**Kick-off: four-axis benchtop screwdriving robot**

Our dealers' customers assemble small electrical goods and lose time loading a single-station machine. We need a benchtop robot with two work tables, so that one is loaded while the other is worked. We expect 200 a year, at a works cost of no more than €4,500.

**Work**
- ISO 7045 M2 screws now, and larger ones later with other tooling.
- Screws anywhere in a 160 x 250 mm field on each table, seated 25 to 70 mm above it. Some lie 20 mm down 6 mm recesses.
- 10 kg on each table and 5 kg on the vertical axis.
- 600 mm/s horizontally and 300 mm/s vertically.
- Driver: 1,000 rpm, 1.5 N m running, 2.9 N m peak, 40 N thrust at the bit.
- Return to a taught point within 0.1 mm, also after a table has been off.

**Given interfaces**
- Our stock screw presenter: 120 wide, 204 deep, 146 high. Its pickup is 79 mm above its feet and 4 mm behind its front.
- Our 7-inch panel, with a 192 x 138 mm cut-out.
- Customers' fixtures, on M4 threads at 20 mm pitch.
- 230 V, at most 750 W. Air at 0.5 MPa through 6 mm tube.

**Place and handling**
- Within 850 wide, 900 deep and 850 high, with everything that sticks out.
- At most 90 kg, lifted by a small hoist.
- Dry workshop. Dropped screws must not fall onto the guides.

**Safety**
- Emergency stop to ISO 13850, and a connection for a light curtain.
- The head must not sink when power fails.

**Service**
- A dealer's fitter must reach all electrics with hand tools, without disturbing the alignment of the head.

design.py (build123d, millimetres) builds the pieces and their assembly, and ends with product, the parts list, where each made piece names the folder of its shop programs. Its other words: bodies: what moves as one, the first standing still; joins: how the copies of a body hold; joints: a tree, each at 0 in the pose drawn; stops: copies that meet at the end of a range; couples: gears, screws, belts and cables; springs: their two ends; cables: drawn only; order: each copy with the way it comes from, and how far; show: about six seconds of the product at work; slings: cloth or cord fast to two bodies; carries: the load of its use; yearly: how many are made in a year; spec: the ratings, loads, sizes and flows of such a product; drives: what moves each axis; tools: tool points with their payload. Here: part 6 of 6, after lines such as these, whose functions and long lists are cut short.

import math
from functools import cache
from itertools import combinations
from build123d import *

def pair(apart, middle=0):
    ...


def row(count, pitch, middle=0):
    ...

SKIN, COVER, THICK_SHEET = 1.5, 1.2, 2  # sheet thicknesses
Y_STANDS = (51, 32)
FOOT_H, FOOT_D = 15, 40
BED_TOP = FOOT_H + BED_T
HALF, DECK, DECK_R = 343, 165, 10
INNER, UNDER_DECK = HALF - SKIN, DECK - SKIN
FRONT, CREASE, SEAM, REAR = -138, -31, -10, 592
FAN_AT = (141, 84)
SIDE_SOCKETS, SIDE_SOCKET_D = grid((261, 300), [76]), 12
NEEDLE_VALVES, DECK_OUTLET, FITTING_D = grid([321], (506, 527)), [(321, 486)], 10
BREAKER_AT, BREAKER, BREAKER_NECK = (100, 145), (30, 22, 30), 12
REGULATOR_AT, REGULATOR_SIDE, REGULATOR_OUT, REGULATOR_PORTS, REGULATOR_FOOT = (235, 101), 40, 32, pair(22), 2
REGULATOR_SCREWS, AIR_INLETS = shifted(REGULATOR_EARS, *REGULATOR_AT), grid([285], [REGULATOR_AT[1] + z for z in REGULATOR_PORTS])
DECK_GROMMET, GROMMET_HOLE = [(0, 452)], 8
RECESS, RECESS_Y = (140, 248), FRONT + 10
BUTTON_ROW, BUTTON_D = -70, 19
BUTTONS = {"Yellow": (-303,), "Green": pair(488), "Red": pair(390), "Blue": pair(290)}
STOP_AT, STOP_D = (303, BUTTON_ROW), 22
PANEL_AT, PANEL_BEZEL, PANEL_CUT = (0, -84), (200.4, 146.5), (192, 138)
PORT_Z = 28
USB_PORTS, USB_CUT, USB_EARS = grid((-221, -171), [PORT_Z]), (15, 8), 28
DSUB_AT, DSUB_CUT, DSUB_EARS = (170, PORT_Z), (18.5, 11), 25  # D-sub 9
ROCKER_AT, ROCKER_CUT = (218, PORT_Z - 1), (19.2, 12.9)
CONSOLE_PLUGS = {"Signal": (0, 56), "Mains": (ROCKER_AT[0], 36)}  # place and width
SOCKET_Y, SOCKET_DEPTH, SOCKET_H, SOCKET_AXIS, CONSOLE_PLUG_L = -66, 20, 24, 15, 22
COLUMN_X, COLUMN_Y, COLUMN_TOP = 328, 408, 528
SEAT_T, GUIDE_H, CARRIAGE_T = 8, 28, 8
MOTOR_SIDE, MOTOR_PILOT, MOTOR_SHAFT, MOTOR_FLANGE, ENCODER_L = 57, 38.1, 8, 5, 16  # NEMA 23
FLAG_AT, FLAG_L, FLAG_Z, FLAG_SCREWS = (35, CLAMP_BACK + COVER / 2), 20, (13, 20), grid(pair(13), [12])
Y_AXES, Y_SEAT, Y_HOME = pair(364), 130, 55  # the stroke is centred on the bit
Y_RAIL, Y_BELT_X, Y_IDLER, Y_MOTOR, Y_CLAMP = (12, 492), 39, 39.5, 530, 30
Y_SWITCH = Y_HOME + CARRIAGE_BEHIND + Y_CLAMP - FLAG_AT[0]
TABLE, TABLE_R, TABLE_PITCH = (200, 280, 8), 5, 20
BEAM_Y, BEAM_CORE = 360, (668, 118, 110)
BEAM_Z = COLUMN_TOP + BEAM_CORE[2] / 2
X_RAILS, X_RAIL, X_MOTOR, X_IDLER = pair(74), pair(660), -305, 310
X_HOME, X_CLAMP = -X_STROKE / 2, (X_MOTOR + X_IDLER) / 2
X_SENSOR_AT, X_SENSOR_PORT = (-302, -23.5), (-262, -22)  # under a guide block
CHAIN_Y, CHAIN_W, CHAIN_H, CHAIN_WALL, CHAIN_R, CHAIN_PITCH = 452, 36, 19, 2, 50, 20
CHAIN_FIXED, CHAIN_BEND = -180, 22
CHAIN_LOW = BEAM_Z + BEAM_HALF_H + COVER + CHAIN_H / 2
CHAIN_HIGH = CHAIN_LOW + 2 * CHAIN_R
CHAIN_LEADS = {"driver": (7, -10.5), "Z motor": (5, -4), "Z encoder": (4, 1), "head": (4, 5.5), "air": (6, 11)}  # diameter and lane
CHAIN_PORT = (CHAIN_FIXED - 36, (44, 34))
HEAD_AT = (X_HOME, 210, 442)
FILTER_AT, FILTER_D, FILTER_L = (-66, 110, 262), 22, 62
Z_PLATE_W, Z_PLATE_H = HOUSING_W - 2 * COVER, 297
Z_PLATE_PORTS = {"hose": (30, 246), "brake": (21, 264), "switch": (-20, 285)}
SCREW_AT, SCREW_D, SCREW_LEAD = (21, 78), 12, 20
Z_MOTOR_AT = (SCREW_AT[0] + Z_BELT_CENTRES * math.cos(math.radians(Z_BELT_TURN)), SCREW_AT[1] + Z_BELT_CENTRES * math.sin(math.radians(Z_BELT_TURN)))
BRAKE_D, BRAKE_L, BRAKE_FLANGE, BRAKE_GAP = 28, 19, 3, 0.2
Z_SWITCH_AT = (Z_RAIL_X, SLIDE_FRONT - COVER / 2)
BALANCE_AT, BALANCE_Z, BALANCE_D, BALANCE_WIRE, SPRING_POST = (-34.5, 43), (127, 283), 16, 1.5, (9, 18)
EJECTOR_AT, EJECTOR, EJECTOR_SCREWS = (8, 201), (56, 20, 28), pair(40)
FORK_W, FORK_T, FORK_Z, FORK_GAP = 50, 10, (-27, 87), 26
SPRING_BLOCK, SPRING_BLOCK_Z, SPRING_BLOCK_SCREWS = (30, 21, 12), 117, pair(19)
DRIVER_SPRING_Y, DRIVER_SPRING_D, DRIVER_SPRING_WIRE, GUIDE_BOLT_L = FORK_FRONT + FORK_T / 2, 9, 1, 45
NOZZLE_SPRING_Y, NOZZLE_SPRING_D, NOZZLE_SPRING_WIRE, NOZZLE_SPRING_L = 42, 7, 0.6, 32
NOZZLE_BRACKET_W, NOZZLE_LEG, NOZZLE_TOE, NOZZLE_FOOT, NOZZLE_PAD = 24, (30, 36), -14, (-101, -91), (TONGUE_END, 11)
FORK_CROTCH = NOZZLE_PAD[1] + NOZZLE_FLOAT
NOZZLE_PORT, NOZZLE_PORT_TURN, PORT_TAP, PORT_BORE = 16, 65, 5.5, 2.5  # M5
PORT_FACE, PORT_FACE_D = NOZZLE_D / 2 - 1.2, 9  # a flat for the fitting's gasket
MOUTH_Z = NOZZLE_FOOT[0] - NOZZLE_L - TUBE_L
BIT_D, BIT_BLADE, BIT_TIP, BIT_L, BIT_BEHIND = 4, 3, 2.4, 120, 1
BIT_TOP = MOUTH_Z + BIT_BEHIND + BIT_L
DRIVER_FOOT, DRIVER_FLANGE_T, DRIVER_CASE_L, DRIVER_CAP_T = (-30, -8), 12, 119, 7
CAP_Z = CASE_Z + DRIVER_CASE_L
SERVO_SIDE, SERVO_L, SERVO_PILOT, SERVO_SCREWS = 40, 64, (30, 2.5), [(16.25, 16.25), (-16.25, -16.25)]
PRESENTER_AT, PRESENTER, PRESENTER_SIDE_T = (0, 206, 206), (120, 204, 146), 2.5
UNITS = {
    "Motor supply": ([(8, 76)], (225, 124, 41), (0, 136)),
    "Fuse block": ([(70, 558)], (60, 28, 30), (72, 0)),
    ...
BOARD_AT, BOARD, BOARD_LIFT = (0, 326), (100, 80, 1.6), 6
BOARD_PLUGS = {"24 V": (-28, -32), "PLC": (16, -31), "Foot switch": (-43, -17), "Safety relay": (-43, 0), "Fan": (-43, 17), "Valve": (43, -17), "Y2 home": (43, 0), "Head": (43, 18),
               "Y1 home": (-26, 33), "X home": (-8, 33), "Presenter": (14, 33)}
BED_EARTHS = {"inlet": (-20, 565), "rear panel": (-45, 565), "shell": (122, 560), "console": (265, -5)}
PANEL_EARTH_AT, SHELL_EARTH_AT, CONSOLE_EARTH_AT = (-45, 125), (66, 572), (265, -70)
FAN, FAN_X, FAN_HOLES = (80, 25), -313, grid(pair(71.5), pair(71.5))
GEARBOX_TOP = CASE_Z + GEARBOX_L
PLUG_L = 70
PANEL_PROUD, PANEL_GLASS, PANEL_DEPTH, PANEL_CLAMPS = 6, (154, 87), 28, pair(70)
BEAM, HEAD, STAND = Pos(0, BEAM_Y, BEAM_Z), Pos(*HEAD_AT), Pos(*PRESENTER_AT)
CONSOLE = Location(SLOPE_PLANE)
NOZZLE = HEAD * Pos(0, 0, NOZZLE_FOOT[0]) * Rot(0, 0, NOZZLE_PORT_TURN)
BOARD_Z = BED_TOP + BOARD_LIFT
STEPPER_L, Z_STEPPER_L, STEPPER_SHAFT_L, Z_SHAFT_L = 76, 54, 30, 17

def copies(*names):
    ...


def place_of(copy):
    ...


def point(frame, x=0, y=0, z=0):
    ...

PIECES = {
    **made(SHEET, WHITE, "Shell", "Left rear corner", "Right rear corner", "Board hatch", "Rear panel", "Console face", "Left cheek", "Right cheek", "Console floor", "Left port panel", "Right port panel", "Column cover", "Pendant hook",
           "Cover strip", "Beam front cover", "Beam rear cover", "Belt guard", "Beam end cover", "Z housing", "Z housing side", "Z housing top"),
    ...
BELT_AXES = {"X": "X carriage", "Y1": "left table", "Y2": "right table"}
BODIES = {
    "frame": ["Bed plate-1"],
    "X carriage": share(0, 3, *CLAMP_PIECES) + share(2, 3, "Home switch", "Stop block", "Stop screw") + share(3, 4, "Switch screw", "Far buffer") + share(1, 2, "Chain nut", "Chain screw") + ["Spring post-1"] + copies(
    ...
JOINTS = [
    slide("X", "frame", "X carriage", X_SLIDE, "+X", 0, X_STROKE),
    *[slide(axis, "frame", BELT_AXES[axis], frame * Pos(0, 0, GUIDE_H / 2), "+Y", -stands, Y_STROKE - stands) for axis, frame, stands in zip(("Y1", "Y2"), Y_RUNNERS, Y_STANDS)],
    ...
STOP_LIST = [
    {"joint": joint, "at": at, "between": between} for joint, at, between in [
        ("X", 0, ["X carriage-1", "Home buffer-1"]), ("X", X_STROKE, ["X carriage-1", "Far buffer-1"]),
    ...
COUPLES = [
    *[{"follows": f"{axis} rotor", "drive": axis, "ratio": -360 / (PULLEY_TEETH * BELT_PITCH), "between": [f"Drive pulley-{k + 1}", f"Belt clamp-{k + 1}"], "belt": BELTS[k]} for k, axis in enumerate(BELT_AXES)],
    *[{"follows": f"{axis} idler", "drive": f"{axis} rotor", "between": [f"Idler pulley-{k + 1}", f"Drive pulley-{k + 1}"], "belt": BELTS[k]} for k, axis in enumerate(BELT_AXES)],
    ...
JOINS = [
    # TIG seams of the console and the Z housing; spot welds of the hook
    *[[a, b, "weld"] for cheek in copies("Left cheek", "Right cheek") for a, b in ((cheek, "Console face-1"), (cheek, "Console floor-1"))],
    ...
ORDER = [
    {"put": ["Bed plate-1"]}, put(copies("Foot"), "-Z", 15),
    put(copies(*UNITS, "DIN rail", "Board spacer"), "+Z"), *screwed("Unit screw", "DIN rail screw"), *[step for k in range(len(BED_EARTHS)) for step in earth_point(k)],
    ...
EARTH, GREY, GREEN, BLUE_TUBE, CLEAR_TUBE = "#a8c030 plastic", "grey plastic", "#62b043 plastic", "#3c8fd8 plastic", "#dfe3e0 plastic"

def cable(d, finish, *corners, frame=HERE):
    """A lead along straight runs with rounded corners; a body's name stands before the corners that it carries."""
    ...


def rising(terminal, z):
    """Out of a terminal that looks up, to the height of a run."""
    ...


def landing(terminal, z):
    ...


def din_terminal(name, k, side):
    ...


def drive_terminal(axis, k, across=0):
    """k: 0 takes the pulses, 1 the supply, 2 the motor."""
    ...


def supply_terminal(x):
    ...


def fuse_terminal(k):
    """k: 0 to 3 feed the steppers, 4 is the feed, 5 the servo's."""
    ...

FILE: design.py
def socket_terminal(name, across, side):
    """side: -1 is the socket's front, 0 its top, 1 the back of its plug."""
    x, low = CONSOLE_PLUGS[name][0] + across, FOOT_H + SKIN
    return (x, SOCKET_Y + side * SOCKET_DEPTH / 2 + CONSOLE_PLUG_L * (side > 0), low + (SOCKET_AXIS if side else SOCKET_H))


def looped(name, across, y, z):
    """Out of a console plug to y, and up to the height of its service loop."""
    x, _, low = start = socket_terminal(name, across, 1)
    return start, (x, y, low), (x, y, z)


def board_plug(name):
    return (BOARD_AT[0] + BOARD_PLUGS[name][0], BOARD_AT[1] + BOARD_PLUGS[name][1], BOARD_Z + 9)


LUG_R, LUG_Z = 4.5, BED_TOP + 2


def bed_lug(name, side):
    return (BED_EARTHS[name][0], BED_EARTHS[name][1] + side * LUG_R, LUG_Z)


def behind_console(spot, depth, run):
    """Out of the back of something in the console's face."""
    return [point(CONSOLE, *spot, -z) for z in (depth, depth + run)]


def through_plate(port, y):
    return (Z_PLATE_PORTS[port][0], y, Z_PLATE_PORTS[port][1])


def y_leads(k):
    axis, x = f"Y{k + 1}", Y_AXES[k] + Y_BELT_X
    boss_y, boss_z = Y_MOTOR + MOTOR_SIDE / 2 + 4, Y_SEAT - SEAT_T - STEPPER_L - ENCODER_L / 2
    leads = []
    for d, finish, side, rear, up in ((5, "black rubber", 1 - 2 * k, 580, (-96, 44)[k]), (4, GREY, 2 * k - 1, 587, (-88, 37)[k])):
        leads.append(cable(d, finish, (x + 8 * side, boss_y, boss_z), (x + 8 * side, rear, boss_z), (up, rear, boss_z), (up, rear, 128), *landing(drive_terminal(axis, 2, 6 * (9 - 2 * d)), 128)))
    switch = [(x + FLAG_AT[1] + 6.5, Y_SWITCH, Y_SEAT + 2), (x + 46, Y_SWITCH, Y_SEAT + 2)]
    way = [(-97, 358, 125), *landing(board_plug("Y1 home"), 75)] if k == 0 else [(267, 120, 100), (112, 200, 100), (112, 326, 80), *landing(board_plug("Y2 home"), 80)]
    return [*leads, cable(3, GREY, *switch, *way)]


DUCT_X, DUCT_LOW, BEAM_RUN = COLUMN_X + 1, 88, BEAM_Z + 17
BUNDLE = {name: (d, finish, lane) for (name, (d, lane)), finish in zip(CHAIN_LEADS.items(), (GREEN, "black rubber", GREY, GREY, BLUE_TUBE))}


def up_to_chain(name, *start):
    """From the base through the right column's duct and the beam into the chain."""
    d, finish, lane = BUNDLE[name]
    duct, chain, turn = COLUMN_Y + lane, CHAIN_Y + lane, CHAIN_PORT[0] - 9
    return cable(d, finish, *start, (DUCT_X, duct, DUCT_LOW), (DUCT_X, duct, BEAM_Z - 20), (240, duct, BEAM_RUN), (0, chain, BEAM_RUN), (turn, chain, BEAM_RUN), (turn, chain, CHAIN_LOW), (CHAIN_FIXED + CHAIN_PITCH, chain, CHAIN_LOW))


def to_right_column(name, terminal, z):
    lane = COLUMN_Y + BUNDLE[name][2]
    return up_to_chain(name, *rising(terminal, z), (112, lane + 30, z - 14), (126, lane, DUCT_LOW))


def out_of_chain(name, *way):
    d, finish, lane = BUNDLE[name]
    y, z = CHAIN_Y + lane - HEAD_AT[1], CHAIN_HIGH - HEAD_AT[2]
    return cable(d, finish, "X carriage", (CHAIN_PITCH, y, z), (-27, y, z), *way, frame=HEAD)


def to_x_axis(d, finish, lane, start, *way):
    """From the base through the left column's duct into the beam."""
    duct = COLUMN_Y + lane
    return cable(d, finish, *start, (-150, duct, DUCT_LOW), (-DUCT_X, duct, DUCT_LOW), (-DUCT_X, duct, COLUMN_TOP + 21), *way)


X_BOSS, X_BOSS_Y = X_MOTOR + MOTOR_SIDE / 2 + 4, BEAM_Y + SEAT_T + STEPPER_L + ENCODER_L / 2
Z_BOSS_Y, Z_BOSS_Z = Z_MOTOR_AT[1] + MOTOR_SIDE / 2 + 4, Z_PLATE_H - Z_STEPPER_L - ENCODER_L / 2
EJECTOR_PORTS = [(x, EJECTOR_AT[1], Z_PLATE_H - EJECTOR[2] - 4) for x in row(3, 18, EJECTOR_AT[0])]
EJECTOR_SIDE = (EJECTOR_AT[0] - EJECTOR[0] / 2, EJECTOR_AT[1], Z_PLATE_H - EJECTOR[2] / 2)
PLUG_TOP = CAP_Z + DRIVER_CAP_T + PLUG_L
SIGNAL_SIDE, LOW_RUN = CONSOLE_PLUGS["Signal"][1] / 2, FOOT_H + SKIN + 9
BREAKER_TABS = [(x, REAR - SKIN - BREAKER[2], BREAKER_AT[1]) for x in pair(12, BREAKER_AT[0])]
DRIVE_ROW = ("Y1", "X", "Z", "Y2", "spindle")
CABLES = [
    # 230 V
    cable(6, "black rubber", (8, REAR - 42, 132), (8, 522, 132), (BREAKER_TABS[0][0], 522, 150), BREAKER_TABS[0]),
    cable(6, "black rubber", *looped("Mains", -10, -9, 80), (290, -9, 80), (290, 30, 80), (124, 30, 84), (124, 90, 155), (124, 420, 155), (122, 480, 100), (118, 530, 145), BREAKER_TABS[1]),
    *[cable(5, "black rubber", (x, RECESS_Y + 17.1, ROCKER_AT[1]), (x, -94, ROCKER_AT[1]), socket_terminal("Mains", x - ROCKER_AT[0], -1)) for x in pair(7, ROCKER_AT[0])],
    cable(5, "black rubber", *looped("Mains", 0, -16, 104), (300, -16, 104), (300, 38, 104), (112, 38, 104), (60, 60, 150), *landing(din_terminal("Logic supply", 2, -1), 150)),
    cable(4, "black rubber", *rising(din_terminal("Logic supply", 1, -1), 104), *landing(din_terminal("Contactor", 2, -1), 104)),
    cable(4, "black rubber", *rising(din_terminal("Contactor", 1, -1), 104), *landing(supply_terminal(-80), 104)),
    cable(3, EARTH, (-16, REAR - 42, 118), (-16, 538, 118), (-34, 538, 70), (-20, 538, 50), (-20, 538, LUG_Z), bed_lug("inlet", -1)),
    cable(3, EARTH, (PANEL_EARTH_AT[0], REAR - SKIN - 2, PANEL_EARTH_AT[1] - LUG_R), (-45, 586, 100), (-75, 550, 90), (-45, 586, 55), (-45, 586, LUG_Z), bed_lug("rear panel", 1)),
    cable(3, EARTH, (SHELL_EARTH_AT[0] + LUG_R, SHELL_EARTH_AT[1], UNDER_DECK - 2), (122, 575, UNDER_DECK - 2), (122, 575, LUG_Z), bed_lug("shell", 1)),
    cable(3, EARTH, (CONSOLE_EARTH_AT[0] - LUG_R, CONSOLE_EARTH_AT[1], FOOT_H + SKIN + 2), (252, -70, FOOT_H + SKIN + 2), (243, -70, LOW_RUN), (ROCKER_AT[0] + CONSOLE_PLUGS["Mains"][1] / 2, -70, LOW_RUN)),
    cable(3, EARTH, *looped("Mains", 10, -20, 60), (300, -20, 60), (300, 42, 60), (200, 42, 45), (200, 15, LUG_Z), (265, 15, LUG_Z), bed_lug("console", 1)),
    # 48 V
    cable(6, "red plastic", *rising(supply_terminal(108), 120), (108, 280, 120), (44, 350, 116), (59, 430, 116), (59, 500, 126), *landing(fuse_terminal(4), 130)),
    *[cable(4, "red plastic", *rising(fuse_terminal(k), 104 + 4 * k), (drive_terminal(axis, 1)[0] + 19, 532, 118), *landing(drive_terminal(axis, 1), 119)) for k, axis in enumerate(DRIVE_ROW[:4])],
    cable(4, "red plastic", *rising(fuse_terminal(5), 128), (104, 524, 139), *landing(drive_terminal("spindle", 1), 139)),
    *y_leads(0), *y_leads(1),
    to_x_axis(5, "black rubber", -6, (*rising(drive_terminal("X", 2, -6), 136), (-106, 440, 116)), (-238, COLUMN_Y - 6, COLUMN_TOP + 21), (-238, X_BOSS_Y, BEAM_Z - 8), (X_BOSS, X_BOSS_Y, BEAM_Z - 8)),
    to_x_axis(4, GREY, 1, (*rising(drive_terminal("X", 2, 6), 144), (-100, 455, 118)), (-248, COLUMN_Y + 1, COLUMN_TOP + 21), (-248, X_BOSS_Y, BEAM_Z + 8), (X_BOSS, X_BOSS_Y, BEAM_Z + 8)),
    to_right_column("Z motor", drive_terminal("Z", 2, -6), 146), to_right_column("Z encoder", drive_terminal("Z", 2, 6), 152), to_right_column("driver", drive_terminal("spindle", 2), 156),
    out_of_chain("Z motor", (-27, 250, 256), (-8, 226, 242), (Z_MOTOR_AT[0] - 8, 205, Z_BOSS_Z), (Z_MOTOR_AT[0] - 8, Z_BOSS_Y, Z_BOSS_Z)),
    out_of_chain("Z encoder", (-20, 250, 262), (6, 232, 243), (Z_MOTOR_AT[0] + 8, 205, Z_BOSS_Z), (Z_MOTOR_AT[0] + 8, Z_BOSS_Y, Z_BOSS_Z)),
    out_of_chain("driver", (-52, 232, 272), (-51, 196, 266), (-51, 150, FILTER_AT[2]), (-51, 22, FILTER_AT[2]), (68, 10, 308), "driver", (0, 0, PLUG_TOP + 22), (0, 0, PLUG_TOP)),
    cable(6, "black rubber", "driver", (0, 0, CAP_Z + DRIVER_CAP_T - 10), (0, 0, GEARBOX_TOP + SERVO_L), frame=HEAD),
    # 24 V and signals
    cable(4, "blue plastic", *rising(din_terminal("Logic supply", 2, 1), 98), *landing(board_plug("24 V"), 98)),
    cable(3, "blue plastic", *rising(din_terminal("Logic supply", 5, 1), 95), (-14, 264, 95), (28, 264, 105), *landing(din_terminal("PLC", 0, 1), 105)),
    cable(3, "blue plastic", *rising(din_terminal("Logic supply", 4, -1), 120), *landing(din_terminal("Safety relay", 0, -1), 120)),
    cable(4, "yellow plastic", *rising(din_terminal("Contactor", 2, 1), 126), *landing(din_terminal("Safety relay", 0, 1), 126)),
    cable(3, "yellow plastic", *rising(din_terminal("Safety relay", 2, 1), 116), *landing(board_plug("Safety relay"), 116)),
    cable(4, "yellow plastic", *behind_console(STOP_AT, 42, 14), (180, -40, 66), (60, -62, 34), (SIGNAL_SIDE, -62, 34)),
    *[cable(3, GREY, *behind_console((x, BUTTON_ROW), 32, abs(x) / 12), (x / 5, -62, 76 - abs(x) / 14), *landing(socket_terminal("Signal", x / 12, 0), 76 - abs(x) / 14)) for xs in BUTTONS.values() for x in xs],
    cable(5, GREY, *behind_console(PANEL_AT, PANEL_DEPTH, 18), *landing(socket_terminal("Signal", 0, 0), 52)),
    cable(4, "black rubber", (USB_PORTS[0][0], RECESS_Y + 29.5, PORT_Z), (USB_PORTS[0][0], -48, LOW_RUN), (-120, -48, LOW_RUN), (-60, SOCKET_Y, LOW_RUN), (-SIGNAL_SIDE, SOCKET_Y, LOW_RUN)),
    cable(4, "black rubber", (USB_PORTS[1][0], RECESS_Y + 29.5, PORT_Z), (USB_PORTS[1][0], -66, 30), *behind_console((-70, PANEL_AT[1] - 40), PANEL_DEPTH, 20)[::-1]),
    cable(4, GREY, (DSUB_AT[0], RECESS_Y + 15.5, PORT_Z), (DSUB_AT[0], SOCKET_Y, LOW_RUN), (SIGNAL_SIDE, SOCKET_Y, LOW_RUN)),
    cable(8, GREY, *looped("Signal", -10, -8, 92), (-96, -8, 92), (-96, 100, 92), (60, 100, 116), *landing(din_terminal("PLC", 5, -1), 116)),
    cable(5, "yellow plastic", *looped("Signal", 10, -14, 80), (110, -14, 80), (110, 84, 80), (12, 84, 130), *landing(din_terminal("Safety relay", 2, -1), 130)),
    *[cable(4, GREY, *rising(din_terminal("PLC", 1 + k, 1), 125), (6 * k + 8, 300, 134), (16 * k - 40, 400, 134), *landing(drive_terminal(axis, 0), 139)) for k, axis in enumerate(DRIVE_ROW)],
    cable(5, GREY, *rising(din_terminal("PLC", 9, 1), 108), (91, 294, 100), *landing(board_plug("PLC"), 72)),
    cable(4, GREY, (12 - HALF, *SIDE_SOCKETS[0]), (-110, *SIDE_SOCKETS[0]), (-85, 310, 76), *landing(board_plug("Foot switch"), 76)),
    cable(4, GREY, (12 - HALF, *SIDE_SOCKETS[1]), (-290, *SIDE_SOCKETS[1]), (-260, 326, 76), (-100, 326, 76), (-20, 290, 132), *landing(din_terminal("Safety relay", 1, 1), 132)),
    cable(3, "black rubber", (FAN_X - 12, FAN_AT[0] + FAN[0] / 2, 60), (FAN_X - 12, 225, 60), (-100, 240, 60), (-95, 342, 60), *landing(board_plug("Fan"), 60)),
    cable(3, "black rubber", *rising((*UNITS["Solenoid valve"][0][0], BED_TOP + 52), 95), (120, 280, 95), (90, 310, 68), *landing(board_plug("Valve"), 68)),
    cable(4, "black rubber", (0, PRESENTER_AT[1] + PRESENTER[1], 232), (*DECK_GROMMET[0], 232), (*DECK_GROMMET[0], 148), (14, 420, 148), *landing(board_plug("Presenter"), 148)),
    to_x_axis(3, GREY, 7, (*rising(board_plug("X home"), 70), (-40, 400, 80)), (X_SENSOR_PORT[0], COLUMN_Y + 7, COLUMN_TOP + 21), (X_SENSOR_PORT[0], 390, BEAM_Z + X_SENSOR_PORT[1]),
              (X_SENSOR_PORT[0], BEAM_Y - 6, BEAM_Z + X_SENSOR_PORT[1]), (X_SENSOR_AT[0] + 13, BEAM_Y - 2.5, BEAM_Z + X_SENSOR_AT[1])),
    up_to_chain("head", *rising(board_plug("Head"), 80), (125, 360, DUCT_LOW), (200, COLUMN_Y + BUNDLE["head"][2], DUCT_LOW)),
    out_of_chain("head", (-31, 247, 258), (-31, 214, 255), (-38, 201, EJECTOR_SIDE[2]), EJECTOR_SIDE),
    cable(3, GREY, "X carriage", (EJECTOR_SIDE[0], EJECTOR_AT[1] - 6, 290), (-37, EJECTOR_AT[1] - 6, 290), (-37, 125, 285), through_plate("switch", 118), through_plate("switch", 80),
          (Z_SWITCH_AT[0], Z_SWITCH_AT[1] + 6.5, Z_PLATE_H - 3), frame=HEAD),
    cable(3, "black rubber", "X carriage", (EJECTOR_SIDE[0], EJECTOR_AT[1] - 6, 276), (-37, EJECTOR_AT[1] - 6, 276), (-37, 118, 270), through_plate("brake", 118), through_plate("brake", SCREW_AT[1] + BRAKE_D / 2), frame=HEAD),
    # Air
    *[cable(6, BLUE_TUBE, (REGULATOR_AT[0] + REGULATOR_SIDE / 2, REAR + REGULATOR_OUT, z), (x, REAR + REGULATOR_OUT, z), (x, REAR, z)) for x, z in AIR_INLETS],
    *[cable(6, BLUE_TUBE, (x, REAR - 16, z), (x, valve[1] + 30, z), (*valve, z), (*valve, UNDER_DECK - 18)) for (x, z), valve in zip(AIR_INLETS, NEEDLE_VALVES)],
    cable(6, BLUE_TUBE, (309, NEEDLE_VALVES[0][1], 154), (284, NEEDLE_VALVES[0][1], 154), (284, 455, 130), (288, 360, 50), (288, 313, 50)),
    cable(6, BLUE_TUBE, (309, NEEDLE_VALVES[1][1], 154), (266, NEEDLE_VALVES[1][1], 154), (266, 474, 142), (290, 474, 90), (*DECK_OUTLET[0], 90), (*DECK_OUTLET[0], DECK - 16)),
    up_to_chain("air", (299, 290, 50), (325, 290, 50), (308, 345, 70), (276, 380, DUCT_LOW), (276, COLUMN_Y + BUNDLE["air"][2], DUCT_LOW)),
    out_of_chain("air", (-22, 256, 244), (*EJECTOR_PORTS[0][:2], 244), EJECTOR_PORTS[0]),
    cable(6, CLEAR_TUBE, "X carriage", EJECTOR_PORTS[1], (*EJECTOR_PORTS[1][:2], 244), (-12, 233, 247), (-52, 231, 249), (-56, 195, 251), (FILTER_AT[0], 160, FILTER_AT[2]), (FILTER_AT[0], FILTER_AT[1] + FILTER_L / 2 + 4, FILTER_AT[2]), frame=HEAD),
    # The vacuum hose folds in front of the slide; the fold pays out for the Z stroke
    cable(4, CLEAR_TUBE, "X carriage", EJECTOR_PORTS[2], (*EJECTOR_PORTS[2][:2], 250), (38, 180, 250), (36, 122, 246), (32, 100, 246), (39, 41, 246),
          (-14, 41, 246), (-14, 41, 161), (11.5, 41, 161), (11.5, 41, 228), (37, 41, 228),
          "nozzle", (36, 44, 20), (32, 64, -40), (30, 68, -90), point(Rot(0, 0, NOZZLE_PORT_TURN), 60, 0, NOZZLE_FOOT[0] - NOZZLE_PORT), point(Rot(0, 0, NOZZLE_PORT_TURN), PORT_FACE + 5, 0, NOZZLE_FOOT[0] - NOZZLE_PORT), frame=HEAD),
]


def work_cycle(k, x, y):
    """Fetch a screw from the presenter, and drive it at x, y of table k; the work, 25 high, is left out."""
    turned_to = -1440 * k
    return [
        {"move": {"X": -X_HOME, "Z": 20, f"Y{k + 1}": HEAD_AT[1] - y - Y_HOME - Y_STANDS[k]}, "seconds": 0.8},
        {"move": {"Z": -5.5, "spindle": turned_to - 90}, "seconds": 0.3},
        {"move": {"Z": 20}, "seconds": 0.3},
        {"move": {"X": Y_AXES[k] + x - X_HOME, "presenter disc": 90 * (k + 1)}, "seconds": 0.7},
        {"move": {"Z": -62}, "seconds": 0.5},
        {"move": {"Z": -72, "nozzle float": 10, "driver float": 4, "spindle": turned_to - 1440}, "seconds": 0.6},
        {"move": {"Z": 20, "nozzle float": 0, "driver float": 0}, "seconds": 0.5},
    ]


product = {
    "name": "Four-axis benchtop screwdriving robot",
    "yearly": 200,
    "pieces": PIECES,
    "bodies": BODIES,
    "joins": JOINS,
    "joints": JOINTS,
    "stops": STOP_LIST,
    "couples": COUPLES,
    "slings": [["Cable chain-1", "frame", "X carriage"]],
    "springs": [
        {"copy": "Balance spring-1", "from": ["X carriage", point(HEAD, *BALANCE_AT, BALANCE_Z[1])], "to": ["Z slide", point(HEAD, *BALANCE_AT, BALANCE_Z[0])]},
        {"copy": "Driver spring-1", "from": ["Z slide", point(HEAD, 0, DRIVER_SPRING_Y, SPRING_BLOCK_Z)], "to": ["driver", point(HEAD, 0, DRIVER_SPRING_Y, FORK_Z[1])]},
        {"copy": "Nozzle spring-1", "from": ["nozzle", point(HEAD, 0, NOZZLE_SPRING_Y, FORK_CROTCH - NOZZLE_SPRING_L)], "to": ["driver", point(HEAD, 0, NOZZLE_SPRING_Y, FORK_CROTCH)]},
    ],
    # X and Y: 2 N m holding, 1.3 at 500 rpm, on a pitch radius of 11.46. Z: 1.2 and 0.6 at 900 rpm, on a lead of 20 at 90%.
    # Z's brake holds 0.4 N m on the screw itself; slide and payload, 76 N without the spring, ask 0.22.
    # Spindle: 0.32 N m through 5:1; the drive limits it to 0.4 N m while the PH0 bit is fitted.
    "drives": [
        *[{"joint": axis, "by": [f"Stepper motor-{k + 1}", f"Stepper rotor-{k + 1}"], "rated": 110, "peak": 170, "speed": 600} for k, axis in enumerate(BELT_AXES)],
        {"joint": "Z", "by": ["Z motor-1", "Z rotor-1"], "rated": 170, "peak": 330, "speed": 300, "brake": True},
        {"joint": "spindle", "by": ["Servo motor-1", "Servo rotor-1"], "rated": 1.5, "peak": 2.9, "speed": 6000},
        {"joint": "presenter disc", "by": ["Presenter-1", "Presenter disc-1"], "rated": 0.05, "peak": 0.1, "speed": 360},
    ],
    "tools": [
        {"on": "Z slide-1", "at": point(HEAD, z=MOUTH_Z), "payload_kg": 5},  # the Z axis's rated load, here counted on top of driver and nozzle
        *[{"on": table, "at": point(place_of(table), z=TABLE[2]), "payload_kg": 10} for table in copies("Table")],
    ],
    "cables": CABLES,
    "order": ORDER,
    "show": [*work_cycle(0, -10, -110), *work_cycle(1, 90, -90), {"move": {"X": 0, "Z": 0, "Y1": 0, "Y2": 0}, "seconds": 1.3}],
    "carries": [{"on": [table], "newtons": 100} for table in copies("Table")],
    "spec": {
        "grams": 70000,
        "volts": 230,
        "watts": 750,
        "loads": [{"on": "Bit-1", "newtons": 40, "way": [0, 0, 1], "at": point(HEAD, z=BIT_TOP - BIT_L)}, {"joint": "spindle", "newton_metres": 2.9}],
        "flows": [{"of": "air", "bar": 0.7, "in": point(HEAD, z=MOUTH_Z + BIT_BEHIND / 2), "out": point(NOZZLE, PORT_FACE + 10, 0, -NOZZLE_PORT), "bore": 0.4}],
    },
}
